We run drone-racing tracks in halls and parks, hire out the craft and repair them ourselves.
We need a micro FPV racing quadcopter, flown by radio through its nose camera.

1. Volume is 500 a year. Aim for 200 euros each without the pack, with no separate tooling bill.
2. It takes our stock propellers in both hands: three blades, 50.8 mm across, 3.5 mm square bore, hub 9.5 mm across and 4.8 mm high.
3. It flies on our two-cell packs: 7.4 V, 300 mAh, 45 x 17 x 12 mm, 16.5 g, good for 13.5 A steadily and 27 A in bursts. The power plug is open.
4. It carries our camera and transmitter unit (boards 20.5 x 12.6 mm, 4.4 mm deep together, lens hood 10 mm across), the unit's 5 mm sleeve aerial, and our receiver (15 x 10 x 2.5 mm).
5. Ready to fly, it weighs at most 75 g and fits a storage cell of 140 x 140 x 70 mm.
6. Thrust is at least three times its weight. A pack lasts a heat of 2.5 minutes.
7. Pilots race 25 to 35 degrees nose down and must then see straight ahead.
8. Picture and control hold over 40 m.
9. A 30 N push, up or down, at any motor's mounting leaves no permanent bend. Customers pick up crashed craft, so a broken frame must not splinter.
10. It races in air of 5 to 40 °C.
11. Trackside staff change a propeller within two minutes. On the bench, any motor, the camera unit or a control board can be replaced without scrapping its neighbours.
12. The rotors stop at a radio switch and on loss of signal. The pilot's radio warns before the pack is flat.

---

## What the limits ask of each rotor

At 75 g the craft weighs 0.74 N, so three times its weight is 2.2 N, or 0.55 N a rotor. A wound stator of 8 x 6 mm at 6200 KV gives 60 / (2π x 6200) = 1.54 mN m an ampere, which is 4.6 mN m at 3 A and 7.7 mN m at 5 A. No-load speed is 6200 x 7.4 = 45,900 rpm.

I assume 30,000 rpm at 3 A and a propeller that puts half its shaft power into useful lift. Then 0.0046 x 3,142 = 14.5 W at the shaft gives about 0.63 N over a 50.8 mm disc. Four rotors lift about 2.5 N. At 5 A, thrust rises with torque to about 1.1 N each.

For hard landings I allow ten times the weight of the craft at its 75 g limit, so about 7.4 N. For a roll-over I allow 10 N sideways on a propeller hub.

## How close the rotors can stand

A square X lets all four arms, motors and lead runs be alike. With 100 mm between diagonal motors, the swept outline is 70.7 + 50.8 = 121.5 mm square. The blade circles pass about 2 mm from the nose of the top plate, at nearly the same height. At 95 mm that gap would be gone in plan. A longer diagonal would still fit the cell, but would add lever to every arm.

| Choice | Taken | Set aside, and why |
|---|---|---|
| Frame material | 7075-T6 sheet | Carbon laminate is lighter but splinters; 6061-T6 yields below the 30 N case |
| Pack position | Under the frame | On top it would displace both aerials |
| Drive | Direct brushless outrunner | Brushed motors wear out their brushes, at the operator's cost |
| Power plug | XT30, 15 A and 30 A in bursts | A 3 A JST RCY is at its limit in a hover |
| Camera mount | Printed | A mould at an assumed 4,000 euros adds 8 euros to each craft of the first year |

## An arm that bends before it breaks

The arm is 4 mm wide and 2 mm thick, so its section modulus is 4 x 2² / 6 = 2.67 mm³. From the motor to the root is about 34 mm. The 30 N push gives 30 x 34 / 2.67 = 380 MPa. 7075-T6 yields near 500 MPa, so the arm holds about 39 N, or 35 N at the outermost motor screw, 4 mm farther out. 6061-T6, near 275 MPa, would bend, and so would 7075 at 1.5 mm thick (680 MPa).

Stiffness is the weaker side. With 6 g of motor and propeller at its end, the arm rings near 250 Hz. That is once a turn at 15,000 rpm, close to hover speed. The bells are therefore balanced, and the gyro signal must be checked in flight. If it is disturbed, the arm must be widened.

## One stack on four screws

Two 21 mm boards sit on a 16 x 16 mm pattern. From the deck upward come a 3 mm spacer, the speed controller, another 3 mm spacer, the flight controller, a 6.8 mm post and the top plate. With 1 mm boards the clear height is 14.8 mm. With both plates the grip is 18 mm; a 1.6 mm nut leaves 0.4 mm of an M2 x 20 screw showing.

The camera needs that height. Leaning back 30 degrees, its boards end 0.9 mm under the top plate. The lens rises through an arch in the plate, between two prongs. The hood's lower rim still stands 2.7 mm ahead of the prong tips, so a pole that passes between the propellers hits the lens first. Two ribs behind the camera take that knock.

## Lifting and turning on a 1.5 mm shaft

Each motor has a fixed base with a bearing tube and a bell that turns round the stator. The bearings are 8.6 mm apart between centres. Lift pulls the shaft up; a clip and shim pass it to the lower bearing, which bears on a shoulder in the base.

Drive torque runs from magnets to flux ring to cap to propeller, so the shaft carries almost none. The 10 N knock acts 6.1 mm above the middle of the upper bearing: 10 x 6.1 / 0.325 = 190 MPa in the 1.49 mm journal, which is low for hardened 420.

The square propeller bore decides the cap: a boss 3.53 mm across its flats holds the hub tight and drives it. The air gap is 0.18 mm. The 0.5 mm ring wall carries about 0.9 / 0.5 = 1.8 times the magnets' flux density, close to saturation. That keeps the rotor light but stays open: if the measured torque per ampere falls short, the wall must be thicker.

## Current, heat and wires

Four motors at 3 A and 0.4 A for the electronics make 12.4 A, against the pack's 13.5 A. At 5 A each it is 20.4 A, within its 27 A burst.

The speed controller is rated 5 A a channel and loses an estimated 6 W with all four at 5 A. If fast flight carries off 0.17 W/K, it runs 35 K above the air, or 75 °C on a 40 °C day. In still air it cannot hold that current.

Three 1 mm leads follow each arm, gathered in 8 mm of heat-shrink at the motor, and pass round the stack screw to pads on the board's side edge. The power socket is tied to the tail on a foam pad. Metal plates screen radio, so the video aerial passes through an opening in the top plate, and the receiver's aerial climbs a 22 mm mast.

## What each piece is made of

| Piece | Material | Process, and what it asks |
|---|---|---|
| Bottom and top plates | Aluminium 7075-T6 | Laser-cut and anodised; flat, no tooling |
| Posts | Aluminium 6061-T6 | Turned, anodised |
| Motor bases, bell caps | Aluminium 6061-T6 | Turned, then milled; inside corners suit a small cutter |
| Motor shafts | Stainless 420 | Turned, hardened, ground |
| Flux rings | Mild steel S235 | Turned from tube, blackened |
| Camera cradle | PA12 | Printed; hooks and saddle in one piece |
| Battery guard | PA12 | Printed; floor, walls and roof in one piece |
| Two boards | FR4 | Etched, placed, reflowed |
| Three pads | Foam | Cut from sheet |
| Stators, magnets, bearings, shims, clips, screws, nuts, washers, spacers, connectors, cable ties, heat-shrink, strap, wire, propellers, pack, camera unit with its aerial, receiver | – | Bought |

## Building it and mending it

1. Press each shaft into its cap, bond the ring, glue in the magnets and balance the bell. Bond bearings and stator to the base, lower the bell in, then fit shim and clip.
2. Screw the motors on from below, three M1.6 screws each.
3. Push the stack screws up. Add the receiver, lower board and power socket, and solder the motor and battery leads while the pads lie open.
4. Add the upper board, posts, cradle and camera, and solder the last wires.
5. Slide the top plate down over the video aerial and tighten four nuts.
6. Fit the propellers and pad, glue the battery guard under the pad, and thread the strap through its windows. Slide the pack in over the strap from behind, lay the balance plug against its side and close the strap.

A propeller comes off with one M2 screw and a 1.3 mm key. Motor leads are soldered under the upper board, so a motor change means opening the stack. The receiver's aerial is shrunk to the mast on the top plate, so each opening costs a new mast sleeve. It costs a new battery pad too: the guard leaves 1.7 mm under the stack screws' heads, too little for a key or for letting the screws down. With the pack out, the foam is slit, and the guard is glued back on a fresh pad afterwards. A bent bottom plate takes the glued cradle with it.

## Verdict on each need

1. **Volume and price:** not costed. Flat plates, a printed cradle and guard, and stock propellers serve the aim, without moulds. The four motors, with 48 glued magnets, must be priced first.
2. **Propellers:** met at nominal size; 3.53 mm boss in the 3.5 mm bore. A moulded bore's tolerance can use up that 0.03 mm, so the stock must be gauged. Wear from repeated changes is to be tested.
3. **Pack:** size met by a bay of 17.4 x 13.3 mm, bursts by 20.4 A against 27 A. The 12.4 A steady rests on an assumed 3 A a motor, so 13.5 A isn't shown to suffice; it must be measured, and the throttle capped if it is over.
4. **Camera, aerial, receiver:** met; the boards end 0.9 mm under the top plate, a 10.6 mm arch clears the hood, a 5.4 mm saddle takes the aerial, and the receiver lies on 15 x 9 mm of tape.
5. **Mass and size:** the outline is met at 121.5 x 121.5 mm and about 65 mm high with the aerial. The pieces add up to about 68 g, as the specification states. That leaves 7 g for wire, solder and the boards' chips; to be weighed.
6. **Thrust and heat length:** to be tested. About 2.5 N against 0.74 N at 75 g is 3.4 to one. Using 80% of the pack in 2.5 minutes allows 5.8 A on average, against about 3 A in a hover.
7. **View:** met; the lens leans back 30 degrees, so straight ahead is at most 5 degrees off its axis.
8. **Range:** to be tested.
9. **Strength:** met by calculation, 35 N at the worst screw against 30 N; beyond that the arm bends and does not splinter.
10. **Air temperature:** to be tested, with the speed controller at full load. Craft must not be run hard on the bench. The speed controller needs a thermal cut-back, which isn't in the model yet; the windings' heat is still to be worked out.
11. **Repair:** missed as written, since each replacement scraps a mast sleeve and a battery pad. The guard and the aerial must be made detachable, or the buyer asked to allow it; a speed controller also has 14 soldered leads. Propeller time is to be tested.
12. **Stopping and warning:** provided by the radio switch, signal-loss stop and voltage telemetry; to be tested. The power plug lies between the rear propellers, so staff disarm before pulling it. There is no fuse, because a cut-out in the air is a crash. Both hazards remain open, and the buyer must be asked about them.

The pack's guard also takes the landings, with 3 mm of foam above it. A stone could pierce a bare pouch from below, or press it up against the stack screws' heads, and set it alight. So the pack slides into a printed guard, whose floor, front wall and roof are each 1.5 mm thick and whose side walls are 1 mm. The roof lies between the pouch and those heads. The strap passes through a window in each side and pulls the pack up against the roof, 1.3 mm clear of the floor.

Suppose that a hard landing's 7.4 N falls on one stone under the floor behind the strap, and that a 17 mm strip carries it across the 17.4 mm between the side walls. The stress is 7.4 x 17.4 / 4 / 6.4 = 5.0 MPa, about a tenth of what PA12 bears, and the floor bends 0.10 mm, so it stays clear of the pouch. The two windows and the back end stay open, for the strap and the leads.

A fall onto stone can strike far harder than ten times the weight, and no sum here covers that. Before any craft is hired out, drops on stone, also onto the openings, must leave the pouch undented; otherwise the guard needs a thicker floor or covers.

design.py (build123d, millimetres) builds the pieces and their assembly, and ends with product, the parts list, where each made piece names the folder of its shop programs. Its other words: bodies: what moves as one, the first standing still; joins: how the copies of a body hold; joints: a tree, each at 0 in the pose drawn; flexible: thin and springy; cables: drawn only; order: each copy with the way it comes from, and how far; show: about six seconds of the product at work; in_place: wound, tied or threaded where it sits; yearly: how many are made in a year; spec: the ratings, loads, sizes and flows of such a product; aside: pushed off its place meanwhile; drives: what moves each axis; balances: it walks, flies, swims or balances. Part 1 of 2:

FILE: design.py
"""Micro FPV racing quadcopter: square X, four 0806 outrunners, 2-inch propellers. The nose points to -Y."""

import math

from build123d import *


# Bottom plate
DIAGONAL = 100
PLATE_T = 2
ARM_W = 4
BODY_HALF, SHOULDER_Y = 10.3, 12
NOSE_Y, NOSE_HALF, NOSE_DIP = -28, 9.3, 1.5
TAIL_Y, TAIL_HALF, TAIL_CROWN = 29, 8.3, 2
PAD_R, LOBE_R, TIP_LOBE, SIDE_LOBE = 4.5, 3, 4.3, 3.6
CLIP_HOLE = 3.6  # room for the shaft's clip
WINDOWS = [(8, -23.5, -8), (10, -4.5, 4.5), (8, 8, 22.5)]  # lightening windows: width, front and back
CUTTER_CORNER = 0.9  # the least inside corner that the cutters leave

# Stack
STACK_PITCH = 16
STACK_HOLE = 2.2
BOARD_W, BOARD_T, BOARD_CORNER = 21, 1, 2.5
SPACER_L = 3
POST_D, POST_BORE, POST_L = 3.5, 2.1, 6.8
NUT_AF, NUT_H = 4, 1.6
BUTTON_D, BUTTON_H = 3.5, 1.3
STACK_SCREW_L = 20
POLES, POLE_PITCH, HEADER_X = 6, 1.27, 1.3  # the pin header between the boards, off centre so that it mates one way only
HEADER_W, HEADER_H, HEADER_SOCKET_H = 1.7, 0.8, 2  # the spacers leave 0.2 between the two bodies
PIN_W, PIN_IN, PIN_HOLE = 0.4, 1.6, 0.65

# Top plate
TOP_T = 1.2
TOP_HALF, TOP_NECK_HALF, TOP_TAIL_HALF = 10.3, 8.3, 7.2
PRONG_Y, PRONG_HALF = -27.5, 9.5
ARCH_W, ARCH_Y = 10.6, -21.6
SLOT_X, SLOT_Y, SLOT_W, SLOT_L = 2.3, 26.5, 1.4, 4
OPENING_CORNER = 0.9

# Motor; its heights count from the deck, the top face of the bottom plate
MOTOR_D = 11
FOOT_W, FOOT_H, BASE_H = 3.8, 2.2, 2.8
BASE_HUB_D = 6
BOLT_CIRCLE, MOTOR_THREAD, MOTOR_PITCH = 8, 1.6, 0.35  # 3 x M1.6
MOTOR_SCREW_L, MOTOR_SCREW_HOLE = 5, 1.8
TUBE_D, TUBE_BORE, TUBE_TOP, COLLAR_D = 4.8, 3.3, 10.6, 5.5
SHAFT_D, BEARING_D, INNER_RING_D = 1.5, 4, 2.2  # 681X and 681XZZ ball bearings
UPPER_BEARING_W, LOWER_BEARING_W = 1.2, 2
BALLS, BALL_D, BALL_CIRCLE, BEARING_CORNER = 7, 0.8, 2.7, 0.05
SEAT_RELIEF = 0.03  # an undercut at each shoulder, which clears the bearing's corner
SHIM_T, END_PLAY = 0.4, 0.1  # the shim's thickness is picked to leave this play
CLIP_T, CLIP_D, GROOVE_D = 0.3, 2.9, 1.2  # DIN 6799, size 1.2
GROOVE_W = 0.5  # the narrowest blade
SHAFT_HEAD_D, SHAFT_FOOT, SHAFT_TOP = 2, -1.2, 13.8
STATOR_D, STATOR_H, STATOR_Z, TEETH = 8, 6, 4.4, 9
YOKE_D, TOOTH_W, SHOE_T, COIL_T = 5.6, 0.8, 0.35, 0.6
MAGNETS, MAGNET_W, MAGNET_T, MAGNET_L = 12, 1.8, 0.8, 6
RING_Z, RING_H, RING_BORE = 3, 8.7, 10
CAP_H, CAP_BEVEL = 2, 1
SPIGOT_H, RECESS_D = 2.5, 8.6
NOTCH_W, NOTCH_H = 1.85, 1.2  # a notch in the spigot for each magnet
BOSS_D, BOSS_H = 4.6, 4.4
BOSS_LEAD = 0.7
CAP_HOLES, CAP_HOLE_D, CAP_HOLE_CIRCLE = 4, 1.5, 7  # cooling holes under the propeller's hub
VENT_H = 0.9  # a channel leads from each of them out through the bevel
PROP_THREAD, PROP_PITCH, PROP_THREAD_L = 2, 0.4, 4  # M2
PRESS, SHAFT_PRESS, JOURNAL_PLAY, GLUE_GAP, EDGE = 0.03, 0.02, 0.01, 0.02, 0.15
LEAD_D, SLEEVE_L, SLEEVE_WALL = 1, 8, 0.3
SLEEVE_H = 2.7  # where it swells over the joints of the leads

# Propeller, the catalogue 2-inch one with a square bore; its heights count from the hub's seat
PROP_D, BLADES = 50.8, 3
HUB_D, HUB_H, HUB_CORNER = 9.5, 4.8, 0.7
HUB_SQUARE, HUB_LEAD = 3.5, 0.25
BOSS_AF = HUB_SQUARE + PRESS  # the hub is pushed tight on all four flats of the cap's boss, which centre and drive it
WASHER_D, WASHER_T, PROP_SCREW_L = 6, 0.5, 4
BLADE_SECTIONS = [  # radius, leading and trailing edge, height on the blade's radial line, blade angle, thickness
    (3, 3.1, -3.1, 2.3, 28, 1.2), (6, 3.9, -3.9, 2.3, 26, 1.1), (10, 4.6, -4.6, 2.3, 23, 0.9), (14, 4.9, -4.9, 2.3, 20, 0.8),
    (18, 4.6, -4.5, 2.3, 18, 0.7), (21, 3.9, -3.8, 2.1, 17, 0.6), (22.8, 2.8, -3.3, 1.8, 16, 0.55), (24.2, 0.7, -3, 1.4, 15, 0.5), (25.2, -1.8, -2.7, 1.1, 15, 0.35)]
AEROFOIL = [(0, 0), (0.06, 0.55), (0.16, 0.88), (0.32, 1), (0.55, 0.8), (0.8, 0.38), (1, 0)]  # share of the chord, and of the swell between the edges
BLADE_EDGE_T, CAMBER = 0.25, 0.04

# Camera, its cradle and the video dipole
CAMERA_W, CAMERA_H, CAMERA_DEPTH, CAMERA_BOARD_T = 20.5, 12.6, 4.4, 0.8
CAMERA_Y, CAMERA_Z, CAMERA_TILT = -24.6, 3, 30  # its top edge stays 0.9 under the top plate
CAMERA_HEADER_X, CAMERA_HEADER_W, CAMERA_PINS = 8.8, 1.6, 5
LENS_UP, LENS_OUT, HOOD_D, HOOD_L, BARREL_D, GLASS_D = 8.3, 8.5, 10, 2.5, 7, 4.6
HOLDER_W, HOLDER_T = 8.5, 1.5
CRADLE_W, CRADLE_FRONT, CRADLE_BACK, CRADLE_DIP = 16.5, -26, -17.5, 1.2
CRADLE_PLAY = 0.2
RIB_X, RIB_T, RIB_H, RIB_HEEL = 5.8, 1.2, 12, -14  # the backrest
TONGUE_W, TONGUE_H = 2.5, 5  # between the camera's two boards
HOOK_W, HOOK_T, HOOK_BARB, HOOK_LEAD = 1.3, 1.2, 0.6, 1.5
SADDLE_FOOT, SADDLE_TOP, SADDLE_GAP, SADDLE_BACK = 11, 14.6, 1.2, -11  # the dipole's seat
PEG_D, PEG_L, PEG_PITCH, PEG_Y = 1.9, 1.8, 13, -22
DIPOLE_D, DIPOLE_L, DIPOLE_NECK_D, DIPOLE_NECK_L = 5, 12.6, 3.4, 3.7
DIPOLE_SKIN, CREASE_Z, CREASE_DEPTH = 0.4, 3.6, 0.15
COAX_D, COAX_TIP, COAX_BEND = 1.1, 5.5, 4
COAX_LAP = 1.5  # soldered flat on the back of the transmitter
DIPOLE_ROOT, DIPOLE_LEAN, DIPOLE_YAW = (-1.5, -11.8, 11.1), 44, 9

# Receiver and mast
RECEIVER_W, RECEIVER_L, RECEIVER_H, RECEIVER_Y = 15, 10, 2.5, 16.5
TAPE_W, TAPE_L, TAPE_T = 15, 9, 1
MAST_D, MAST_H, MAST_LEAN = 2.5, 22, 4
MAST_FOOT_D, MAST_FOOT_H = 2.1, 3
TIE_W, TIE_T, TIE_FACE = 1.6, 0.7, 0.1
TIE_HEAD_W, TIE_HEAD_H = 3.6, 2.2
AERIAL_D, AERIAL_X = 0.5, 0.4

# Battery and strap
BATTERY_W, BATTERY_L, BATTERY_H, BATTERY_CORNER = 17, 45, 12, 2
BATTERY_Y = 8  # puts the centre of mass 2 behind the rotors' centre
GUARD_T, GUARD_SIDE, GUARD_GAP = 1.5, 1, 0.2  # floor, front and roof; side walls; the pack's play beside each
GUARD_PLAY = 0.5  # under the strap, for a thicker pack
GRIP_W, GRIP_L, GRIP_T, GRIP_Y = 12, 36, 3, 6  # cushions the guard in a hard landing
STRAP_W, STRAP_T = 10, 0.8
CURL_X, CURL_DROP, CURL_R, HOOK_PITCH = 13.1, 2.7, 4.4, 1.4
BALANCE_W, BALANCE_T, BALANCE_L, BALANCE_PITCH = 9.8, 4, 7.5, 2.5  # JST XH
POWER_LEAD_D, WIRE_D = 2.3, 0.6  # 18 and 30 AWG

XT30_W, XT30_H, XT30_PITCH, XT30_KEY, XT30_WALL = 10.2, 5.2, 5, 1.4, 0.7
XT30_PIN_D, XT30_CUP_D, XT30_CUP_L = 2, 2.6, 2.5
SOCKET_X, SOCKET_Y, SOCKET_L, PLUG_L, PLUG_IN = -3.7, 24, 9.4, 4.8, 5.4
SOCKET_PAD_W, SOCKET_PAD_L, SOCKET_PAD_T = 9, 5.5, 2.5  # lifts the leads over the receiver
BAND_W, BAND_T, BAND_Y, BAND_SLOT_W, BAND_SLOT_L = 2.5, 1, 26.5, 1.6, 3.6  # the cable tie round the socket

# Solder pads of the two boards
PAD_EDGE = 9.4
PHASE_PADS_Y = (1.1, 3.3, 5.5)
BATTERY_PAD_X, BATTERY_PAD_Y = 1.8, 9
SIGNAL_PITCH = 1.4
HEADER_PADS_X = [HEADER_X + (k - (POLES - 1) / 2) * POLE_PITCH for k in range(POLES)]
CAMERA_PADS_X = [(k - 3.5) * SIGNAL_PITCH for k in range(2)]
RECEIVER_PADS_X = [(k - 3.5) * SIGNAL_PITCH for k in range(4)]

# Heights above the floor
GUARD_H = 2 * GUARD_T + GUARD_PLAY + STRAP_T + BATTERY_H
BATTERY_Z = GUARD_T + GUARD_PLAY + STRAP_T  # the strap holds the pack up against the guard's roof
DECK = GUARD_H + GRIP_T + PLATE_T
UNDERSIDE = DECK - PLATE_T
ESC_Z = DECK + SPACER_L
FC_Z = ESC_Z + BOARD_T + SPACER_L
TOP_Z = FC_Z + BOARD_T + POST_L

# Heights above the deck
CAP_Z = RING_Z + RING_H
SEAT_Z = CAP_Z + CAP_H
MAGNET_Z = CAP_Z - SPIGOT_H + NOTCH_H - MAGNET_L
SOCKET_Z = SOCKET_PAD_T + XT30_H / 2

# Rotors: name, bearing of the arm, sense (1 is anticlockwise from above), angle of the first blade
ROTORS = [("rear right", 135, 1, -22), ("front right", 225, -1, -60), ("rear left", 45, -1, -104), ("front left", 315, 1, -52)]

ON_FLOOR = (Align.CENTER, Align.CENTER, Align.MIN)
HANGING = (Align.CENTER, Align.CENTER, Align.MAX)


def polar(radius, angle):
    return radius * math.cos(math.radians(angle)), radius * math.sin(math.radians(angle))


def both_sides(half):
    """A closed outline from the corners of its +X half."""
    return [*half, *((-x, y) for x, y in reversed(half) if x)]


def corners(sketch, test):
    return [v for v in sketch.vertices() if test(abs(v.X), v.Y)]


def turned(profile):
    """A section of (radius, height) corners, ready to revolve about Z."""
    with BuildSketch(Plane.XZ) as section:
        with BuildLine():
            Polyline(profile, close=True)
        make_face()
    return section.sketch


def make_ring(outside, bore, height):
    with BuildPart() as ring:
        Cylinder(outside / 2, height, align=ON_FLOOR)
        Hole(bore / 2)
    return ring.part


# ---------------------------------------------------------------- frame

def make_bottom_plate():
    waist = BATTERY_W / 2  # the strap runs straight down from it
    side = [(NOSE_HALF, NOSE_Y), (BODY_HALF, -SHOULDER_Y), (waist, -STACK_PITCH / 2), (waist, STACK_PITCH / 2), (BODY_HALF, SHOULDER_Y), (TAIL_HALF, TAIL_Y)]
    with BuildPart() as plate:
        with BuildSketch() as outline:
            with BuildLine():
                Polyline([(-x, y) for x, y in reversed(side)] + [(-4, NOSE_Y), (0, NOSE_Y + NOSE_DIP), (4, NOSE_Y)] + side)
                ThreePointArc(side[-1], (0, TAIL_Y + TAIL_CROWN), (-TAIL_HALF, TAIL_Y))
            make_face()
            fillet(corners(outline, lambda x, y: x > 6 and abs(y) > 25), 2.5)
            fillet(corners(outline, lambda x, y: x < 5 and y < -25), 5)
            # Four arms, each ending in a pad with a lobe under every foot of the motor
            with PolarLocations(DIAGONAL / 4, 4, 45):
                Rectangle(DIAGONAL / 2, ARM_W)
            with PolarLocations(DIAGONAL / 2, 4, 45):
                Circle(PAD_R)
                with Locations((TIP_LOBE, 0), polar(SIDE_LOBE, 120), polar(SIDE_LOBE, -120)):
                    Circle(LOBE_R)
            fillet(corners(outline, lambda x, y: x > 20 and math.hypot(x, y) < DIAGONAL / 2 - LOBE_R and abs(x - abs(y)) < ARM_W), 6)
            fillet(corners(outline, lambda x, y: abs(math.dist((x, abs(y)), polar(DIAGONAL / 2, 45)) - PAD_R) < 0.01), 2.5)
            fillet(corners(outline, lambda x, y: abs(y) < 15), 1.6)
            for width, front, back in WINDOWS:
                with Locations((0, (front + back) / 2)):
                    RectangleRounded(width, back - front, 2, mode=Mode.SUBTRACT)
            # The power socket's tie passes round the tail's edge and through the farther slot, whichever way up the plate lies
            with Locations((0, BAND_Y)), GridLocations(2 * SOCKET_X + XT30_W + BAND_T, 0, 2, 1):
                RectangleRounded(BAND_SLOT_W, BAND_SLOT_L, 0.5, mode=Mode.SUBTRACT)
        extrude(amount=PLATE_T)
        with GridLocations(STACK_PITCH, STACK_PITCH, 2, 2):
            Hole(STACK_HOLE / 2)
        with Locations((0, PEG_Y)), GridLocations(PEG_PITCH, 0, 2, 1):
            Hole(STACK_HOLE / 2)
        with PolarLocations(DIAGONAL / 2, 4, 45):
            Hole(CLIP_HOLE / 2)
            with PolarLocations(BOLT_CIRCLE / 2, 3):
                Hole(MOTOR_SCREW_HOLE / 2)
    return plate.part


def make_top_plate():
    with BuildPart() as plate:
        with BuildSketch() as outline:
            side = [(PRONG_HALF, PRONG_Y), (TOP_HALF, -8), (TOP_HALF, 9.5), (TOP_NECK_HALF, 17), (TOP_TAIL_HALF, TAIL_Y)]
            with BuildLine():
                Polyline([(-x, y) for x, y in reversed(side)] + side)
                ThreePointArc(side[-1], (0, TAIL_Y + TAIL_CROWN), (-TOP_TAIL_HALF, TAIL_Y))
            make_face()
            # The arch between the prongs that guard the lens
            with Locations((0, ARCH_Y - ARCH_W / 2)):
                SlotCenterToCenter(ARCH_W, ARCH_W, rotation=90, mode=Mode.SUBTRACT)
            fillet(corners(outline, lambda x, y: y < PRONG_Y + 0.1), 2)
            fillet(corners(outline, lambda x, y: 5 < y < 20), 10)
            fillet(corners(outline, lambda x, y: x > 5 and y > TAIL_Y - 0.1), 3)
        extrude(amount=TOP_T)
        # Two shield-shaped openings, the front one for the dipole, and two side windows leave an X of webs
        with BuildSketch() as openings:
            Polygon(both_sides([(0, -12), (2.4, -13.2), (5.6, -13.2), (5.2, -7), (2, -1.8)]), align=None)
            Polygon(both_sides([(2.2, 2.2), (5.2, 7), (5.6, 13.2), (2.4, 13.2), (0, 12)]), align=None)
            Polygon((8.5, -6.2), (8.5, 6.2), (5, 1.2), (5, -1.2), align=None)
            Polygon((-8.5, 6.2), (-8.5, -6.2), (-5, -1.2), (-5, 1.2), align=None)
            fillet(corners(openings, lambda x, y: x > 5.5), OPENING_CORNER)
            fillet(corners(openings, lambda x, y: x < 2.5 or abs(x - 5.2) < 0.01 and abs(abs(y) - 7) < 0.01 or abs(x - 5) < 0.001), 2)
        extrude(amount=TOP_T, mode=Mode.SUBTRACT)
        # The tail has an egg-shaped hole and two slots for an aerial mast
        with BuildSketch() as tail:
            Polygon(both_sides([(1.2, 16), (2.9, 23.7)]), align=None)
            front, back = corners(tail, lambda x, y: y < 20), corners(tail, lambda x, y: y > 20)
            fillet(back, 2.2)
            fillet(front, 1.4)
            with Locations((0, SLOT_Y)), GridLocations(2 * SLOT_X, 0, 2, 1):
                SlotOverall(SLOT_L, SLOT_W, rotation=90)
        extrude(amount=TOP_T, mode=Mode.SUBTRACT)
        with GridLocations(STACK_PITCH, STACK_PITCH, 2, 2):
            Hole(STACK_HOLE / 2)
    return plate.part


def make_post():
    with BuildPart() as post:
        Cylinder(POST_D / 2, POST_L, align=ON_FLOOR)
        chamfer(post.edges().filter_by(GeomType.CIRCLE), EDGE)
        Hole(POST_BORE / 2)
    return post.part


def make_board():
    """Either stack board, with the 16 x 16 M2 pattern of micro flight stacks."""
    with BuildPart() as board:
        with BuildSketch():
            RectangleRounded(BOARD_W, BOARD_W, BOARD_CORNER)
        extrude(amount=BOARD_T)
        with GridLocations(STACK_PITCH, STACK_PITCH, 2, 2):
            Hole(STACK_HOLE / 2)
        with Locations((HEADER_X, -PAD_EDGE)), GridLocations(POLE_PITCH, 0, POLES, 1):
            Hole(PIN_HOLE / 2)
    return board.part


def make_speed_controller():
    return make_board()


def make_flight_controller():
    return make_board()


def make_stack_socket():
    """Stands on the speed controller, its tails soldered through the board."""
    with BuildPart() as socket:
        Box(POLES * POLE_PITCH, HEADER_W, HEADER_SOCKET_H, align=ON_FLOOR)
        with GridLocations(POLE_PITCH, 0, POLES, 1):
            Box(PIN_W, PIN_W, BOARD_T + 0.3, align=HANGING)
        with Locations((0, 0, HEADER_SOCKET_H)), GridLocations(POLE_PITCH, 0, POLES, 1):
            CounterSinkHole(PIN_HOLE / 2, PIN_HOLE / 2 + 0.2, PIN_IN + 0.2, counter_sink_angle=90)
    return socket.part


def make_stack_header():
    """Hangs under the flight controller, and enters its socket as the board slides down the stack screws."""
    with BuildPart() as header:
        Box(POLES * POLE_PITCH, HEADER_W, HEADER_H, align=HANGING)
        with Locations((0, 0, BOARD_T + 0.3)), GridLocations(POLE_PITCH, 0, POLES, 1):
            Box(PIN_W, PIN_W, BOARD_T + 0.3 + SPACER_L - HEADER_SOCKET_H + PIN_IN, align=HANGING)
    return header.part


def make_foam_pad(width, length, thickness):
    with BuildPart() as pad:
        with BuildSketch():
            RectangleRounded(width, length, 2)
        extrude(amount=thickness)
    return pad.part


def make_battery_pad():
    return make_foam_pad(GRIP_W, GRIP_L, GRIP_T)


def make_receiver_tape():
    return make_foam_pad(TAPE_W, TAPE_L, TAPE_T)


def make_socket_pad():
    return make_foam_pad(SOCKET_PAD_W, SOCKET_PAD_L, SOCKET_PAD_T)


def camera_plane():
    """The front face of the camera's board, from the middle of its lower edge; heights count from the deck."""
    return Plane(Location((0, CAMERA_Y, CAMERA_Z), (90 - CAMERA_TILT, 0, 0)))


def dipole_plane():
    """The foot of the dipole's sleeve; heights count from the deck."""
    return Plane(Pos(DIPOLE_ROOT) * Rot(0, 0, -DIPOLE_YAW) * Rot(-DIPOLE_LEAN, 0, 0))


def on_backrest(up, behind):
    """Y and Z of a point, by its distances up the transmitter's board and behind it."""
    point = camera_plane().from_local_coords((0, up, -CAMERA_DEPTH - behind))
    return point.Y, point.Z


def make_camera_cradle():
    """The camera slides down its backrest onto two tongues, and two hooks snap over the transmitter's top edge."""
    saddle_foot, saddle_top = on_backrest(SADDLE_FOOT, SADDLE_GAP), on_backrest(SADDLE_TOP, SADDLE_GAP)
    saddle = [saddle_top, (SADDLE_BACK, saddle_top[1]), (SADDLE_BACK, saddle_foot[1])]
    catch = CAMERA_H + CRADLE_PLAY
    with BuildPart() as cradle:
        with BuildSketch() as plan:
            with BuildLine():
                ThreePointArc((-CRADLE_W / 2, CRADLE_FRONT), (0, CRADLE_FRONT + CRADLE_DIP), (CRADLE_W / 2, CRADLE_FRONT))
                Polyline((CRADLE_W / 2, CRADLE_FRONT), (CRADLE_W / 2, CRADLE_BACK), (-CRADLE_W / 2, CRADLE_BACK), (-CRADLE_W / 2, CRADLE_FRONT))
            make_face()
            fillet(plan.vertices(), 0.6)
        extrude(amount=CAMERA_Z)
        # The V-shaped seat sets the camera's tilt
        with BuildSketch(camera_plane().offset(-CAMERA_DEPTH)):
            Rectangle(CAMERA_W, CAMERA_H, align=(Align.CENTER, Align.MIN))
        extrude(amount=2 * CAMERA_DEPTH, mode=Mode.SUBTRACT)
        # Two ribs take a knock on the lens, and carry the saddle between them
        for x in (-RIB_X, RIB_X):
            with BuildSketch(Plane.YZ.offset(x)):
                Polygon((RIB_HEEL, 0), *reversed(saddle), on_backrest(RIB_H, 0), on_backrest(0, 0), (on_backrest(0, 0)[0], 0), align=None)
            extrude(amount=RIB_T / 2, both=True)
        with BuildSketch(Plane.YZ):
            Polygon(saddle_foot, *reversed(saddle), align=None)
        extrude(amount=RIB_X, both=True)
        with Locations(dipole_plane()):
            Cylinder(DIPOLE_D / 2 + CRADLE_PLAY, DIPOLE_L, align=ON_FLOOR, mode=Mode.SUBTRACT)
            with Locations((0, COAX_D / 2 + CRADLE_PLAY)):
                Box(COAX_D + 1, DIPOLE_D, DIPOLE_L, align=(Align.CENTER, Align.MAX, Align.CENTER), mode=Mode.SUBTRACT)
        # The tongues stand just inside the camera's pin headers
        tongue_x = CAMERA_HEADER_X - CAMERA_HEADER_W / 2 - CRADLE_PLAY - TONGUE_W / 2
        with BuildSketch(camera_plane().offset(-CAMERA_DEPTH / 2)) as tongues:
            with GridLocations(2 * tongue_x, 0, 2, 1):
                Rectangle(TONGUE_W, TONGUE_H, align=(Align.CENTER, Align.MIN))
            chamfer(tongues.vertices().group_by(Axis.Y)[-1], 0.5)
        extrude(amount=CAMERA_DEPTH / 2 - CAMERA_BOARD_T - CRADLE_PLAY, both=True)
        hook = [(0, 0), (0, HOOK_T), (catch + HOOK_LEAD, HOOK_T), (catch + HOOK_LEAD, 0.1), (catch + 0.3, -HOOK_BARB), (catch, -HOOK_BARB), (catch, 0)]
        for side in (-1, 1):
            with BuildSketch(Plane.YZ.offset(side * (CRADLE_W - HOOK_W) / 2)):
                Polygon([on_backrest(*corner) for corner in hook], align=None)
            extrude(amount=HOOK_W / 2, both=True)
        with Locations((0, PEG_Y)), GridLocations(PEG_PITCH, 0, 2, 1):
            Cylinder(PEG_D / 2, PEG_L, align=HANGING)
        chamfer(cradle.edges().group_by(Axis.Z)[0], 0.3)
    return cradle.part


# ---------------------------------------------------------------- motor

WINDOW_IN, WINDOW_OUT = BASE_HUB_D / 2, BASE_HUB_D / 2 + 2 * CUTTER_CORNER


def make_motor_base():
    upper_seat, lower_seat = TUBE_TOP - UPPER_BEARING_W, SHIM_T + LOWER_BEARING_W
    seat, bore, tube = (BEARING_D + GLUE_GAP) / 2, TUBE_BORE / 2, TUBE_D / 2 - GLUE_GAP
    with BuildPart() as base:
        revolve(turned([
            (seat + EDGE, 0), (MOTOR_D / 2, 0), (MOTOR_D / 2, BASE_H), (COLLAR_D / 2, BASE_H), (COLLAR_D / 2, STATOR_Z),
            (tube, STATOR_Z), (tube, TUBE_TOP - 0.1), (tube - 0.1, TUBE_TOP), (seat + 0.1, TUBE_TOP), (seat, TUBE_TOP - 0.1), (seat, upper_seat),
            (bore, upper_seat), (bore, lower_seat), (seat, lower_seat), (seat, EDGE)]), Axis.Z)
        with Locations((0, 0, upper_seat), (0, 0, lower_seat - GROOVE_W)):
            Cylinder(seat + SEAT_RELIEF, GROOVE_W, align=ON_FLOOR, mode=Mode.SUBTRACT)
        # Three side openings leave three feet under the rim
        with BuildSketch() as openings:
            Circle(MOTOR_D)
            Circle(BASE_HUB_D / 2, mode=Mode.SUBTRACT)
            with PolarLocations(MOTOR_D, 3):
                Rectangle(2 * MOTOR_D, FOOT_W, mode=Mode.SUBTRACT)
            fillet(corners(openings, lambda x, y: math.hypot(x, y) < BASE_HUB_D / 2 + 0.01 and abs(y) > 0.1), CUTTER_CORNER)
        extrude(amount=FOOT_H, mode=Mode.SUBTRACT)
        # Air and the leads pass through a window over each opening
        middle = (WINDOW_IN + WINDOW_OUT) / 2
        half = 60 - math.degrees(math.asin((FOOT_W / 2 + CUTTER_CORNER) / middle))
        with BuildSketch():
            for centre in (60, 180, 300):
                SlotArc(CenterArc((0, 0), middle, centre - half, 2 * half, mode=Mode.PRIVATE), WINDOW_OUT - WINDOW_IN)
        extrude(amount=BASE_H, mode=Mode.SUBTRACT)
        with PolarLocations(BOLT_CIRCLE / 2, 3):
            Hole(MOTOR_THREAD / 2)
    return base.part


def make_stator_core():
    with BuildPart() as core:
        with BuildSketch():
            Circle(STATOR_D / 2)
            Circle(STATOR_D / 2 - SHOE_T, mode=Mode.SUBTRACT)
            with PolarLocations(STATOR_D / 2, TEETH, 180 / TEETH):
                Rectangle(1, 0.6, mode=Mode.SUBTRACT)
            with PolarLocations(STATOR_D / 2 - 1, TEETH):
                Rectangle(1.6, TOOTH_W)
            Circle(YOKE_D / 2)
            Circle(TUBE_D / 2, mode=Mode.SUBTRACT)
        extrude(amount=STATOR_H)
        chamfer([e for e in core.edges().filter_by(GeomType.CIRCLE) if e.radius < YOKE_D / 2 - 0.1], EDGE)
    return core.part


def make_stator_winding():
    """Nine coils, the crossovers below them, and the lead-out that drops through a window of the base."""
    inner, outer = YOKE_D / 2 + 0.05, STATOR_D / 2 - SHOE_T - 0.05
    with BuildPart() as winding:
        for k in range(TEETH):
            along = (*polar(1, 360 * k / TEETH), 0)
            with BuildSketch(Plane((0, 0, STATOR_H / 2), x_dir=(0, 0, 1), z_dir=along).offset(inner)):
                RectangleRounded(STATOR_H + 2 * COIL_T, TOOTH_W + 2 * COIL_T, COIL_T)
                Rectangle(STATOR_H, TOOTH_W, mode=Mode.SUBTRACT)
            extrude(amount=outer - inner - 0.1)
        with BuildSketch(Plane.XY.offset(-COIL_T - 0.3)):
            Circle(outer - 0.1)
            Circle(inner + 0.1, mode=Mode.SUBTRACT)
        extrude(amount=0.5)
        with Locations((-3.45, 0, -COIL_T - 0.1)), GridLocations(0, LEAD_D, 1, 3):
            Cylinder(0.25, STATOR_Z - COIL_T - 0.6, align=HANGING)
    return winding.part


def make_outer_ring(width):
    """The fixed half of a bearing: outer ring and balls."""
    with BuildPart() as ring:
        Cylinder(BEARING_D / 2, width, align=ON_FLOOR)
        chamfer(ring.edges().filter_by(GeomType.CIRCLE), BEARING_CORNER)
        Hole(TUBE_BORE / 2 - 0.05)
        with Locations((0, 0, width / 2)), PolarLocations(BALL_CIRCLE / 2, BALLS):
            Sphere(BALL_D / 2)
    return ring.part


def make_inner_ring(width):
    with BuildPart() as ring:
        Cylinder(INNER_RING_D / 2, width, align=ON_FLOOR)
        Hole(SHAFT_D / 2)
        with Locations((0, 0, width / 2)):
            Torus(BALL_CIRCLE / 2, BALL_D / 2 + 0.01, mode=Mode.SUBTRACT)
    return ring.part


def make_motor_shaft():
    journal, head, groove = (SHAFT_D - JOURNAL_PLAY) / 2, (SHAFT_HEAD_D + SHAFT_PRESS) / 2, GROOVE_D / 2
    catch = -CLIP_T - END_PLAY
    with BuildPart() as shaft:
        revolve(turned([
            (0, SHAFT_FOOT), (journal, SHAFT_FOOT), (journal, catch), (groove, catch), (groove, catch + GROOVE_W),
            (journal, catch + GROOVE_W), (journal, TUBE_TOP), (head, TUBE_TOP), (head, SHAFT_TOP), (0, SHAFT_TOP)]), Axis.Z)
        ends = shaft.edges().filter_by(GeomType.CIRCLE).group_by(Axis.Z)
        chamfer(ends[0] + ends[-1], EDGE)
    return shaft.part


def make_shaft_clip():
    with BuildPart() as clip:
        with BuildSketch():
            Circle(CLIP_D / 2)
            Circle(GROOVE_D / 2, mode=Mode.SUBTRACT)
            Polygon((0, 0.5), (0, -0.5), (0.5, -0.5), (CLIP_D, -1.3), (CLIP_D, 1.3), (0.5, 0.5), align=None, mode=Mode.SUBTRACT)
        extrude(amount=CLIP_T)
    return clip.part


def make_bell_cap():
    """Its origin lies on the shoulder that meets the flux ring."""
    spigot, top, seat = (RING_BORE - GLUE_GAP) / 2, CAP_H + BOSS_H, SHAFT_TOP - CAP_Z
    core = (PROP_THREAD - PROP_PITCH) / 2
    with BuildPart() as cap:
        revolve(turned([
            (SHAFT_HEAD_D / 2, 0), (RECESS_D / 2, 0), (RECESS_D / 2, -SPIGOT_H), (spigot - EDGE, -SPIGOT_H), (spigot, EDGE - SPIGOT_H),
            (spigot, 0), (MOTOR_D / 2, 0), (MOTOR_D / 2, CAP_H - CAP_BEVEL), (MOTOR_D / 2 - CAP_BEVEL, CAP_H), (BOSS_D / 2, CAP_H),
            (BOSS_D / 2, top - BOSS_LEAD), (BOSS_D / 2 - BOSS_LEAD, top), (PROP_THREAD / 2, top), (PROP_THREAD / 2, top - PROP_THREAD_L),
            (core, top - PROP_THREAD_L), (core, seat), (SHAFT_HEAD_D / 2, seat)]), Axis.Z)
        # Four flats make the square boss for the propeller's bore
        with BuildSketch(Plane.XY.offset(CAP_H)):
            Circle(BOSS_D)
            Rectangle(BOSS_AF, BOSS_AF, mode=Mode.SUBTRACT)
        extrude(amount=BOSS_H, mode=Mode.SUBTRACT)
        # The turning channels draw air up through the stator and throw it out under the hub
        with PolarLocations(CAP_HOLE_CIRCLE / 2, CAP_HOLES):
            Hole(CAP_HOLE_D / 2)
        with Locations((0, 0, CAP_H)), PolarLocations(CAP_HOLE_CIRCLE / 2, CAP_HOLES):
            Box(MOTOR_D / 2, CAP_HOLE_D, VENT_H, align=(Align.MIN, Align.CENTER, Align.MAX), mode=Mode.SUBTRACT)
        # The fingers between the notches space the magnets
        with Locations((0, 0, -SPIGOT_H)), PolarLocations(RING_BORE / 2, MAGNETS):
            Box(2 * (RING_BORE - RECESS_D), NOTCH_W, NOTCH_H, align=ON_FLOOR, mode=Mode.SUBTRACT)
    return cap.part


def make_flux_ring():
    with BuildPart() as ring:
        Cylinder(MOTOR_D / 2, RING_H, align=ON_FLOOR)
        Hole(RING_BORE / 2)
        chamfer(ring.edges().filter_by(GeomType.CIRCLE).group_by(Axis.Z)[-1], EDGE)
    return ring.part


def make_magnet():
    back = RING_BORE / 2 - GLUE_GAP
    with BuildPart() as magnet:
        with BuildSketch():
            Circle(back)
            Circle(back - MAGNET_T, mode=Mode.SUBTRACT)
            Rectangle(RING_BORE, MAGNET_W, align=(Align.MIN, Align.CENTER), mode=Mode.INTERSECT)
        extrude(amount=MAGNET_L)
    return magnet.part


def make_lead_sleeve():
    inside = LEAD_D + 0.1
    flat = inside + 2 * SLEEVE_WALL
    with BuildPart() as sleeve:
        for x, height in ((0, SLEEVE_H), (-SLEEVE_L / 3, flat + 0.4), (-SLEEVE_L, flat)):
            with BuildSketch(Plane.YZ.offset(x)):
                RectangleRounded(2 * LEAD_D + flat, height, flat / 2 - 0.05, align=(Align.CENTER, Align.MIN))
        loft(ruled=True)
        with BuildSketch(Plane.YZ), Locations((0, flat / 2)):
            SlotCenterToCenter(2 * LEAD_D, inside)
        extrude(amount=-SLEEVE_L, mode=Mode.SUBTRACT)
    return sleeve.part


# ---------------------------------------------------------------- propellers

def blade_point(section, share, rise=0):
    """A point that lies this share of the chord behind the leading edge, and this far above the mean line."""
    _, leading, trailing, height, angle, _ = section
    chord = leading - trailing
    y = leading - share * chord
    return y, height + y * math.tan(math.radians(angle)) + 4 * CAMBER * chord * share * (1 - share) + rise


def make_blade():
    """A cambered aerofoil with a round nose and a fine trailing edge, twisted and thinning toward the tip."""
    with BuildPart() as blade:
        for section in BLADE_SECTIONS:
            radius, leading, trailing, _, _, thickness = section
            halves = [(share, (BLADE_EDGE_T + swell * (thickness - BLADE_EDGE_T)) / 2) for share, swell in AEROFOIL]
            with BuildSketch(Plane.YZ.offset(radius)):
                with BuildLine():
                    back, face = (Spline([blade_point(section, share, side * half) for share, half in halves]) for side in (1, -1))
                    ThreePointArc(back @ 0, blade_point(section, -BLADE_EDGE_T / 4 / (leading - trailing)), face @ 0)
                    Line(back @ 1, face @ 1)
                make_face()
        loft()
    return blade.part


def make_propeller_ccw():
    blade = make_blade()
    with BuildPart() as propeller:
        Cone(HUB_D / 2, HUB_D / 2 - HUB_H * math.tan(math.radians(1)), HUB_H, align=ON_FLOOR)
        fillet(propeller.edges().group_by(Axis.Z)[-1], HUB_CORNER)
        with PolarLocations(0, BLADES):
            add(blade)
        with BuildSketch():
            RectangleRounded(HUB_SQUARE, HUB_SQUARE, 0.3)
        extrude(amount=HUB_H, mode=Mode.SUBTRACT)
        chamfer(propeller.edges(Select.LAST).group_by(Axis.Z)[0], HUB_LEAD)
    return propeller.part


def make_propeller_cw():
    other_hand = make_propeller_ccw()
    with BuildPart() as propeller:
        mirror(other_hand, Plane.XZ)
    return propeller.part


# ---------------------------------------------------------------- screws

def make_button_screw(length):
    """M2 button head with a 1.3 mm hexagon socket."""
    with BuildPart() as screw:
        with BuildSketch(Plane.XZ):
            with BuildLine():
                Polyline((0.9, BUTTON_H), (0, BUTTON_H), (0, -length), (0.8, -length), (1, 0.2 - length), (1, 0), (BUTTON_D / 2, 0), (BUTTON_D / 2, 0.3))
                RadiusArc((BUTTON_D / 2, 0.3), (0.9, BUTTON_H), -1.4)
            make_face()
        revolve(axis=Axis.Z)
        with BuildSketch(Plane.XY.offset(BUTTON_H)):
            RegularPolygon(1.3 / 2, 6, major_radius=False)
        extrude(amount=-0.9, mode=Mode.SUBTRACT)
    return screw.part


def make_motor_screw():
    """ISO 7045 M1.6 pan head with a cross recess."""
    with BuildPart() as screw:
        Cylinder(1.6, 1.3, align=ON_FLOOR)
        fillet(screw.edges().group_by(Axis.Z)[-1], 0.7)
        Cylinder(MOTOR_THREAD / 2, MOTOR_SCREW_L, align=HANGING)
        chamfer(screw.edges().group_by(Axis.Z)[0], 0.2)
        with BuildSketch(Plane.XY.offset(1.3)):
            Rectangle(1.6, 0.4)
            Rectangle(0.4, 1.6)
        extrude(amount=-0.8, mode=Mode.SUBTRACT)
    return screw.part


def make_nut():
    with BuildPart() as nut:
        with BuildSketch():
            RegularPolygon(NUT_AF / 2, 6, major_radius=False)
        extrude(amount=NUT_H)
        flat = NUT_AF / 2 - 0.05
        revolve(turned([(1, 0), (flat, 0), (flat + 0.5, 0.3), (flat + 0.5, NUT_H - 0.3), (flat, NUT_H), (1, NUT_H)]), Axis.Z, mode=Mode.INTERSECT)
    return nut.part


# ---------------------------------------------------------------- camera and dipole, each in its own frame

def make_camera_board():
    with BuildPart() as board:
        Box(CAMERA_W, CAMERA_H, CAMERA_BOARD_T, align=(Align.CENTER, Align.MIN, Align.MAX))
        with Locations((0, LENS_UP, -CAMERA_BOARD_T)):
            Box(5, 5, 0.8, align=HANGING)  # video processor
    return board.part


def make_transmitter_board():
    with BuildPart() as board:
        with Locations((0, 0, -CAMERA_DEPTH)):
            Box(CAMERA_W, CAMERA_H, CAMERA_BOARD_T, align=(Align.CENTER, Align.MIN, Align.MIN))
        with Locations((2, 6.5, -CAMERA_DEPTH)):
            Box(5, 5, 0.9, align=HANGING)  # radio chip
        with Locations((-9.4, 10.5, -CAMERA_DEPTH)):
            Box(1.6, 3, 0.8, align=HANGING)  # channel button
    return board.part


def make_pin_header():
    with BuildPart() as header:
        with GridLocations(0, POLE_PITCH, 1, CAMERA_PINS):
            Box(CAMERA_HEADER_W, POLE_PITCH, CAMERA_DEPTH - 2 * CAMERA_BOARD_T, align=HANGING)
    return header.part


def make_lens():
    hood = LENS_OUT - HOOD_L
    with BuildPart() as lens:
        with BuildSketch():
            RectangleRounded(HOLDER_W, HOLDER_W, 1.5)
        extrude(amount=HOLDER_T)
        revolve(turned([
            (0, HOLDER_T), (4.1, HOLDER_T), (4.1, 4.5), (BARREL_D / 2, 4.5), (BARREL_D / 2, hood), (HOOD_D / 2, hood),
            (HOOD_D / 2, LENS_OUT - 0.3), (HOOD_D / 2 - 0.3, LENS_OUT), (4.1, LENS_OUT), (3.9, LENS_OUT - 0.5), (3, LENS_OUT - 0.5),
            (GLASS_D / 2, LENS_OUT - 1), (GLASS_D / 2, LENS_OUT - 1.5), (0, LENS_OUT - 1.5)]), Axis.Z)
    return lens.part


def make_lens_glass():
    with BuildPart() as glass:
        with BuildSketch(Plane.XZ):
            with BuildLine():
                Polyline((0, 1.2), (0, 0), (GLASS_D / 2, 0), (GLASS_D / 2, 0.5))
                TangentArc((0, 1.2), (GLASS_D / 2, 0.5), tangent=(1, 0))
            make_face()
        revolve(axis=Axis.Z)
    return glass.part


def make_chip(width, length, height):
    with BuildPart() as chip:
        Box(width, length, height, align=ON_FLOOR)
    return chip.part


def make_dipole_sleeve():
    """Heat-shrink, which closes under the foot of the brass tube."""
    skin, neck, mouth = DIPOLE_D / 2, DIPOLE_NECK_D / 2, COAX_D / 2 + 0.1
    top = DIPOLE_L + DIPOLE_NECK_L
    with BuildPart() as sleeve:
        revolve(turned([(mouth, 0), (skin, 0), (skin, DIPOLE_L), (neck, DIPOLE_L + 1.5), (neck, top), (neck - DIPOLE_SKIN, top),
                        (neck - DIPOLE_SKIN, DIPOLE_L + 1.3), (skin - DIPOLE_SKIN, DIPOLE_L - 0.2), (skin - DIPOLE_SKIN, DIPOLE_SKIN), (mouth, DIPOLE_SKIN)]), Axis.Z)
        fillet([e for e in sleeve.edges().filter_by(GeomType.CIRCLE) if min(abs(e.center().Z - z) for z in (DIPOLE_L, DIPOLE_L + 1.5)) < 0.01], 2)
        with Locations((0, 0, CREASE_Z)):
            Torus(skin + 1 - CREASE_DEPTH, 1, mode=Mode.SUBTRACT)
    return sleeve.part


def make_dipole_tube():
    """The brass quarter-wave sleeve, closed on the cable's braid at its top."""
    wall, top = DIPOLE_D / 2 - DIPOLE_SKIN, DIPOLE_L - 0.2
    with BuildPart() as tube:
        revolve(turned([(wall - 0.2, DIPOLE_SKIN), (wall, DIPOLE_SKIN), (wall, top), (COAX_D / 2, top), (COAX_D / 2, top - 0.3), (wall - 0.2, top - 0.3)]), Axis.Z)
    return tube.part


def make_dipole_cable():
    """It runs straight on from the sleeve's foot until it lies on the back of the transmitter."""
    top, tip = DIPOLE_L + DIPOLE_NECK_L, polar(COAX_TIP, 72)
    board = Plane(dipole_plane().location.inverse() * camera_plane().offset(-CAMERA_DEPTH - COAX_D / 2).location)
    landing = board.intersect(Axis.Z)
    with BuildPart() as cable:
        with BuildLine() as path:
            FilletPolyline(landing - board.y_dir * COAX_LAP, landing, (0, 0, top), (tip[0], 0, top + tip[1]), radius=COAX_BEND)
        with BuildSketch(Plane(path.line @ 0, z_dir=path.line % 0)):
            Circle(COAX_D / 2)
        sweep()
    return cable.part


# ---------------------------------------------------------------- receiver, mast, battery

def make_receiver():
    with BuildPart() as receiver:
        Box(RECEIVER_W, RECEIVER_L, RECEIVER_H, align=ON_FLOOR)
        fillet(receiver.edges().filter_by(Axis.X), 0.8)
    return receiver.part


MAST_WAY = Vector(math.sin(math.radians(MAST_LEAN)), 0, math.cos(math.radians(MAST_LEAN)))


def make_mast_tie():
    """A cable tie that stands in a tail slot. Its head bears on both sides of the slot, and the aerial runs through it. Its origin lies on the plate's top face."""
    with BuildPart() as tie:
        with BuildSketch() as strap, Locations((TIE_FACE, 0)):
            Rectangle(TIE_T, TIE_W, align=(Align.MAX, Align.CENTER))
        extrude(strap.sketch, MAST_H - 1, dir=MAST_WAY)
        extrude(strap.sketch, TOP_T + 1, dir=-MAST_WAY)
        with BuildSketch(Plane.XY.offset(-TOP_T)):
            RectangleRounded(TIE_HEAD_W, TIE_HEAD_W, 0.5)
            with Locations((TIE_FACE, 0)):
                Rectangle(TIE_T, TIE_W, align=(Align.MIN, Align.CENTER), mode=Mode.SUBTRACT)
        extrude(amount=-TIE_HEAD_H)
    return tie.part


def make_mast_sleeve():
    """Heat-shrink that binds the aerial to the tie."""
    with BuildPart() as sleeve:
        for height, d in ((0, MAST_FOOT_D), (MAST_FOOT_H, MAST_D), (MAST_H, MAST_D)):
            with BuildSketch(Plane(MAST_WAY * height)):
                Circle(d / 2)
        loft(ruled=True)
        with BuildSketch():
            with Locations((TIE_FACE, 0)):
                Rectangle(TIE_T, TIE_W, align=(Align.MAX, Align.CENTER))
            with Locations((AERIAL_X, 0)):
                Circle(AERIAL_D / 2 + 0.1)
        extrude(amount=MAST_H, dir=MAST_WAY, mode=Mode.SUBTRACT)
    return sleeve.part


def make_battery():
    with BuildPart() as battery:
        Box(BATTERY_W, BATTERY_L, BATTERY_H, align=ON_FLOOR)
        fillet(battery.edges(), BATTERY_CORNER)
    return battery.part


def make_battery_guard():
    """A hard case for the pack, which slides in from behind."""
    bay = BATTERY_W + 2 * GUARD_GAP
    with BuildPart() as guard:
        with Locations((0, -GUARD_T / 2, 0)):
            Box(bay + 2 * GUARD_SIDE, BATTERY_L + GUARD_T, GUARD_H, align=ON_FLOOR)
        fillet(guard.edges().filter_by(Axis.Y).group_by(Axis.Z)[0], BATTERY_CORNER / 2)
        with Locations((0, -BATTERY_L / 2, GUARD_T)):
            Box(bay, 2 * BATTERY_L, GUARD_H - 2 * GUARD_T, align=(Align.CENTER, Align.MIN, Align.MIN), mode=Mode.SUBTRACT)
        # A window in each side lets the strap and the balance plug lie against the pack
        with Locations((0, -BATTERY_Y, GUARD_T)), GridLocations(2 * BATTERY_W, 0, 2, 1):
            Box(BATTERY_W, STRAP_W + 1, GUARD_H, align=ON_FLOOR, mode=Mode.SUBTRACT)
    return guard.part


def make_strap():
    """Wound tight round the plate's waist, the battery and its balance plug, through the guard's windows; the spare end curls up beside the stack."""
    inside, curl = BATTERY_W / 2, (CURL_X, DECK - CURL_DROP)
    plug_x, plug_z = -inside - BALANCE_T, BATTERY_Z + (BATTERY_H - BALANCE_W) / 2
    with BuildSketch() as held:
        Polygon((inside, BATTERY_Z), (inside, DECK), (-inside, DECK), (plug_x, plug_z + BALANCE_W), (plug_x, plug_z), (BATTERY_CORNER - inside, BATTERY_Z), align=None)
        fillet(corners(held, lambda x, y: x == inside and y < plug_z), BATTERY_CORNER)
    with BuildPart() as strap:
        with BuildSketch(Plane.XZ):
            offset(held.sketch, STRAP_T, mode=Mode.ADD)
            add(held.sketch, mode=Mode.SUBTRACT)
            with Locations((inside + STRAP_T, 5)):
                Rectangle(STRAP_T, DECK - 2 * CURL_DROP - 5, align=(Align.MIN, Align.MIN))
            with BuildLine():
                outer, inner = CenterArc(curl, CURL_R, -150, 285), CenterArc(curl, CURL_R - STRAP_T, -150, 285)
                Line(outer @ 0, inner @ 0)
                Line(outer @ 1, inner @ 1)
            make_face()
        extrude(amount=STRAP_W / 2, both=True)
        # Rows of hooks
        hooks = [Plane.XZ * Pos(curl) * Rot(0, 0, angle) * Pos(CURL_R, 0, HOOK_PITCH * k) for angle in range(-70, 120, 18) for k in range(-3, 4)]
        with Locations(*hooks):
            Box(0.6, 0.5, HOOK_PITCH / 2)
    return strap.part


def xt30_section(inset):
    """The housing's outline, keyed by two bevels at its minus end."""
    with BuildSketch(Plane.XZ) as section:
        Rectangle(XT30_W - 2 * inset, XT30_H - 2 * inset)
        chamfer(section.vertices().group_by(Axis.X)[0], XT30_KEY - inset / 2)
    return section.sketch


def xt30_poles(d, y):
    with BuildSketch(Plane.XZ.offset(-y)) as poles, GridLocations(XT30_PITCH, 0, 2, 1):
        Circle(d / 2)
    return poles.sketch


BACKWARD = (0, 1, 0)


def make_power_socket():
    """The shrouded half with the pins, open toward +Y."""
    floor = SOCKET_L - PLUG_IN
    with BuildPart() as socket:
        extrude(xt30_section(0), SOCKET_L, dir=BACKWARD)
        extrude(Pos(0, floor) * xt30_section(XT30_WALL), PLUG_IN, dir=BACKWARD, mode=Mode.SUBTRACT)
        extrude(xt30_poles(XT30_PIN_D + PRESS, floor), PLUG_IN - 1, dir=BACKWARD)
        extrude(xt30_poles(XT30_CUP_D, 0), -XT30_CUP_L, dir=BACKWARD)
    return socket.part


def make_power_plug():
    """The pack's half; its origin lies on the shoulder that meets the socket."""
    with BuildPart() as plug:
        extrude(xt30_section(0), PLUG_L, dir=BACKWARD)
        extrude(xt30_section(XT30_WALL + 0.05), 0.2 - PLUG_IN, dir=BACKWARD)
        extrude(xt30_poles(XT30_PIN_D, 0), -PLUG_IN, dir=BACKWARD, mode=Mode.SUBTRACT)
        extrude(xt30_poles(XT30_CUP_D, PLUG_L), XT30_CUP_L, dir=BACKWARD)
    return plug.part


def make_socket_tie():
    """A cable tie, pulled tight round the socket and the tail. Its origin lies on the deck."""
    top = SOCKET_PAD_T + XT30_H
    with BuildPart() as tie:
        with BuildSketch(Plane.XZ), Locations((0, (top - PLATE_T) / 2)):
            RectangleRounded(XT30_W + 2 * BAND_T, top + PLATE_T + 2 * BAND_T, BAND_T)
            Rectangle(XT30_W, top + PLATE_T, mode=Mode.SUBTRACT)
        extrude(amount=BAND_W / 2, both=True)
        with Locations((-XT30_W / 2, 0, SOCKET_Z)):
            Box(3, 4.4, 4, align=(Align.MAX, Align.CENTER, Align.CENTER))
    return tie.part

def make_balance_plug():
    """JST XH, three poles, lying on its back against the pack's side."""
    with BuildPart() as plug:
        Box(BALANCE_T, BALANCE_L, BALANCE_W, align=(Align.MAX, Align.CENTER, Align.CENTER))
        # A sunk field leaves the two keys standing
        with Locations((-BALANCE_T, 0, 0)):
            Box(0.7, BALANCE_L, 2 * BALANCE_PITCH - 0.8, align=(Align.MIN, Align.CENTER, Align.CENTER), mode=Mode.SUBTRACT)
    return plug.part


# ---------------------------------------------------------------- places

STATORS = [Location((*polar(DIAGONAL / 2, arm), DECK), (0, 0, arm)) for _, arm, _, _ in ROTORS]
BELLS = [Location((*polar(DIAGONAL / 2, arm), DECK), (0, 0, blade)) for _, arm, _, blade in ROTORS]
PILLARS = [Pos(x * STACK_PITCH / 2, y * STACK_PITCH / 2) for y in (-1, 1) for x in (-1, 1)]
CAMERA = Pos(0, 0, DECK) * camera_plane().location
DIPOLE = Pos(0, 0, DECK) * dipole_plane().location
MAST = Pos(SLOT_X, SLOT_Y, TOP_Z + TOP_T)
SOCKET = Pos(SOCKET_X, SOCKET_Y, DECK + SOCKET_Z)
BALANCE_PLUG = Pos(-BATTERY_W / 2, 0, BATTERY_Z + BATTERY_H / 2)
MAGNET_PLACES = [Rot(0, 0, 360 * k / MAGNETS) * Pos(0, 0, MAGNET_Z) for k in range(MAGNETS)]
CAMERA_CHIPS = [(8.6, 5.6), (8.6, 7), (8.6, 8.4), (6.3, 5.2), (6.3, 6.6), (6.3, 8), (-9, 6), (9.3, 1)]
UPSIDE_DOWN = Rot(180, 0, 0)

if __name__ == "__main__":
    base, core, winding, sleeve = make_motor_base(), make_stator_core(), make_stator_winding(), make_lead_sleeve()
    shaft, cap, flux_ring, magnet, clip = make_motor_shaft(), make_bell_cap(), make_flux_ring(), make_magnet(), make_shaft_clip()
    upper_outer, lower_outer = make_outer_ring(UPPER_BEARING_W), make_outer_ring(LOWER_BEARING_W)
    upper_inner, lower_inner = make_inner_ring(UPPER_BEARING_W), make_inner_ring(LOWER_BEARING_W)
    shim, washer = make_ring(INNER_RING_D + 0.2, SHAFT_D + 0.05, SHIM_T), make_ring(WASHER_D, STACK_HOLE, WASHER_T)
    ccw, cw = make_propeller_ccw(), make_propeller_cw()
    prop_screw, stack_screw, motor_screw = make_button_screw(PROP_SCREW_L), make_button_screw(STACK_SCREW_L), make_motor_screw()
    post, spacer, nut = make_post(), make_ring(POST_D, POST_BORE, SPACER_L), make_nut()
    header, capacitor = make_pin_header(), make_chip(1.2, 0.8, 0.5)

    assembly = Compound(children=[
        Pos(0, 0, UNDERSIDE) * make_bottom_plate(),  # Bottom plate-1
        Pos(0, 0, TOP_Z) * make_top_plate(),  # Top plate-1
        *[p * Pos(0, 0, UNDERSIDE) * UPSIDE_DOWN * stack_screw for p in PILLARS],  # Stack screw
        *[p * Pos(0, 0, z - SPACER_L) * spacer for z in (ESC_Z, FC_Z) for p in PILLARS],  # Board spacer
        Pos(0, 0, ESC_Z) * make_speed_controller(),  # Speed controller-1
        Pos(0, 0, FC_Z) * make_flight_controller(),  # Flight controller-1
        Pos(HEADER_X, -PAD_EDGE, ESC_Z + BOARD_T) * make_stack_socket(),  # Stack socket-1
        Pos(HEADER_X, -PAD_EDGE, FC_Z) * make_stack_header(),  # Stack header-1
        *[p * Pos(0, 0, TOP_Z - POST_L) * post for p in PILLARS],  # Post
        *[p * Pos(0, 0, TOP_Z + TOP_T) * nut for p in PILLARS],  # Stack nut
        *[m * base for m in STATORS],  # Motor base
        *[m * p * Pos(0, 0, -PLATE_T) * UPSIDE_DOWN * motor_screw for m in STATORS for p in PolarLocations(BOLT_CIRCLE / 2, 3)],  # Motor screw
        *[m * Pos(0, 0, STATOR_Z) * core for m in STATORS],  # Stator core
        *[m * Pos(0, 0, STATOR_Z) * winding for m in STATORS],  # Stator winding
        *[m * Pos(-MOTOR_D / 2, 0, 0) * sleeve for m in STATORS],  # Lead sleeve
        *[m * Pos(0, 0, TUBE_TOP - UPPER_BEARING_W) * upper_outer for m in STATORS],  # Upper bearing outer ring
        *[m * Pos(0, 0, TUBE_TOP - UPPER_BEARING_W) * upper_inner for m in BELLS],  # Upper bearing inner ring
        *[m * Pos(0, 0, SHIM_T) * lower_outer for m in STATORS],  # Lower bearing outer ring
        *[m * Pos(0, 0, SHIM_T) * lower_inner for m in BELLS],  # Lower bearing inner ring
        *[m * shaft for m in BELLS],  # Motor shaft
        *[m * shim for m in BELLS],  # Shaft shim
        *[m * Pos(0, 0, -CLIP_T) * clip for m in STATORS],  # Shaft clip
        *[m * Pos(0, 0, CAP_Z) * cap for m in BELLS],  # Bell cap
        *[m * Pos(0, 0, RING_Z) * flux_ring for m in BELLS],  # Flux ring
        *[m * p * magnet for m in BELLS for p in MAGNET_PLACES[::2]],  # Magnet
        *[m * p * magnet for m in BELLS for p in MAGNET_PLACES[1::2]],  # Reversed magnet
        *[m * Pos(0, 0, SEAT_Z) * ccw for m, r in zip(BELLS, ROTORS) if r[2] > 0],  # Propeller CCW
        *[m * Pos(0, 0, SEAT_Z) * cw for m, r in zip(BELLS, ROTORS) if r[2] < 0],  # Propeller CW
        *[m * Pos(0, 0, SEAT_Z + HUB_H) * washer for m in BELLS],  # Propeller washer
        *[m * Pos(0, 0, SEAT_Z + HUB_H + WASHER_T) * prop_screw for m in BELLS],  # Propeller screw
        Pos(0, 0, DECK) * make_camera_cradle(),  # Camera cradle-1
        CAMERA * make_camera_board(),  # Camera board-1
        CAMERA * make_transmitter_board(),  # Transmitter board-1
        *[CAMERA * Pos(x, CAMERA_H / 2, -CAMERA_BOARD_T) * header for x in (-CAMERA_HEADER_X, CAMERA_HEADER_X)],  # Pin header
        CAMERA * Pos(0, LENS_UP) * make_lens(),  # Lens-1
        CAMERA * Pos(0, LENS_UP, LENS_OUT - 1.5) * make_lens_glass(),  # Lens glass-1
        CAMERA * Pos(4.95, 6.2) * make_chip(1.2, 2.4, 0.6),  # Camera crystal-1
        *[CAMERA * Pos(x, y) * capacitor for x, y in CAMERA_CHIPS],  # Camera capacitor
        DIPOLE * make_dipole_sleeve(),  # Dipole sleeve-1
        DIPOLE * make_dipole_tube(),  # Dipole tube-1
        DIPOLE * make_dipole_cable(),  # Dipole cable-1
        Pos(0, RECEIVER_Y, DECK) * make_receiver_tape(),  # Receiver tape-1
        Pos(0, RECEIVER_Y, DECK + TAPE_T) * make_receiver(),  # Receiver-1
        MAST * make_mast_tie(),  # Mast tie-1
        MAST * make_mast_sleeve(),  # Mast sleeve-1
        Pos(0, GRIP_Y, UNDERSIDE - GRIP_T) * make_battery_pad(),  # Battery pad-1
        Pos(0, BATTERY_Y, 0) * make_battery_guard(),  # Battery guard-1
        Pos(0, BATTERY_Y, BATTERY_Z) * make_battery(),  # Battery-1
        make_strap(),  # Strap-1
        Pos(SOCKET_X, SOCKET_Y + SOCKET_PAD_L / 2, DECK) * make_socket_pad(),  # Socket pad-1
        Pos(SOCKET_X, BAND_Y, DECK) * make_socket_tie(),  # Socket tie-1
        SOCKET * make_power_socket(),  # Power socket-1
        SOCKET * Pos(0, SOCKET_L) * make_power_plug(),  # Power plug-1
        BALANCE_PLUG * make_balance_plug(),  # Balance plug-1
    ])


# ---------------------------------------------------------------- wiring

def cable(d, finish, *points):
    """Each point is a place, or a place and the way that the cable runs there."""
    return {"d": d, "finish": finish, "through": [["frame", *[list(v) for v in (p if len(p) == 2 else (p,))]] for p in points]}


def at(place, x, y, z):
    return tuple((place * Pos(x, y, z)).position)


def way(place, x, y, z):
    return tuple((place * Pos(x, y, z)).position - place.position)


def half_turn(start, ahead, drop):
    """Points of a half circle that sets out ahead and ends, running back, one drop away."""
    start, ahead, drop = Vector(start), Vector(ahead), Vector(drop)
    turns = [polar(1, angle) for angle in range(0, 181, 45)]
    return [(start + drop * (1 - c) / 2 + ahead * s * drop.length / 2, ahead * c + drop.normalized() * s) for c, s in turns]
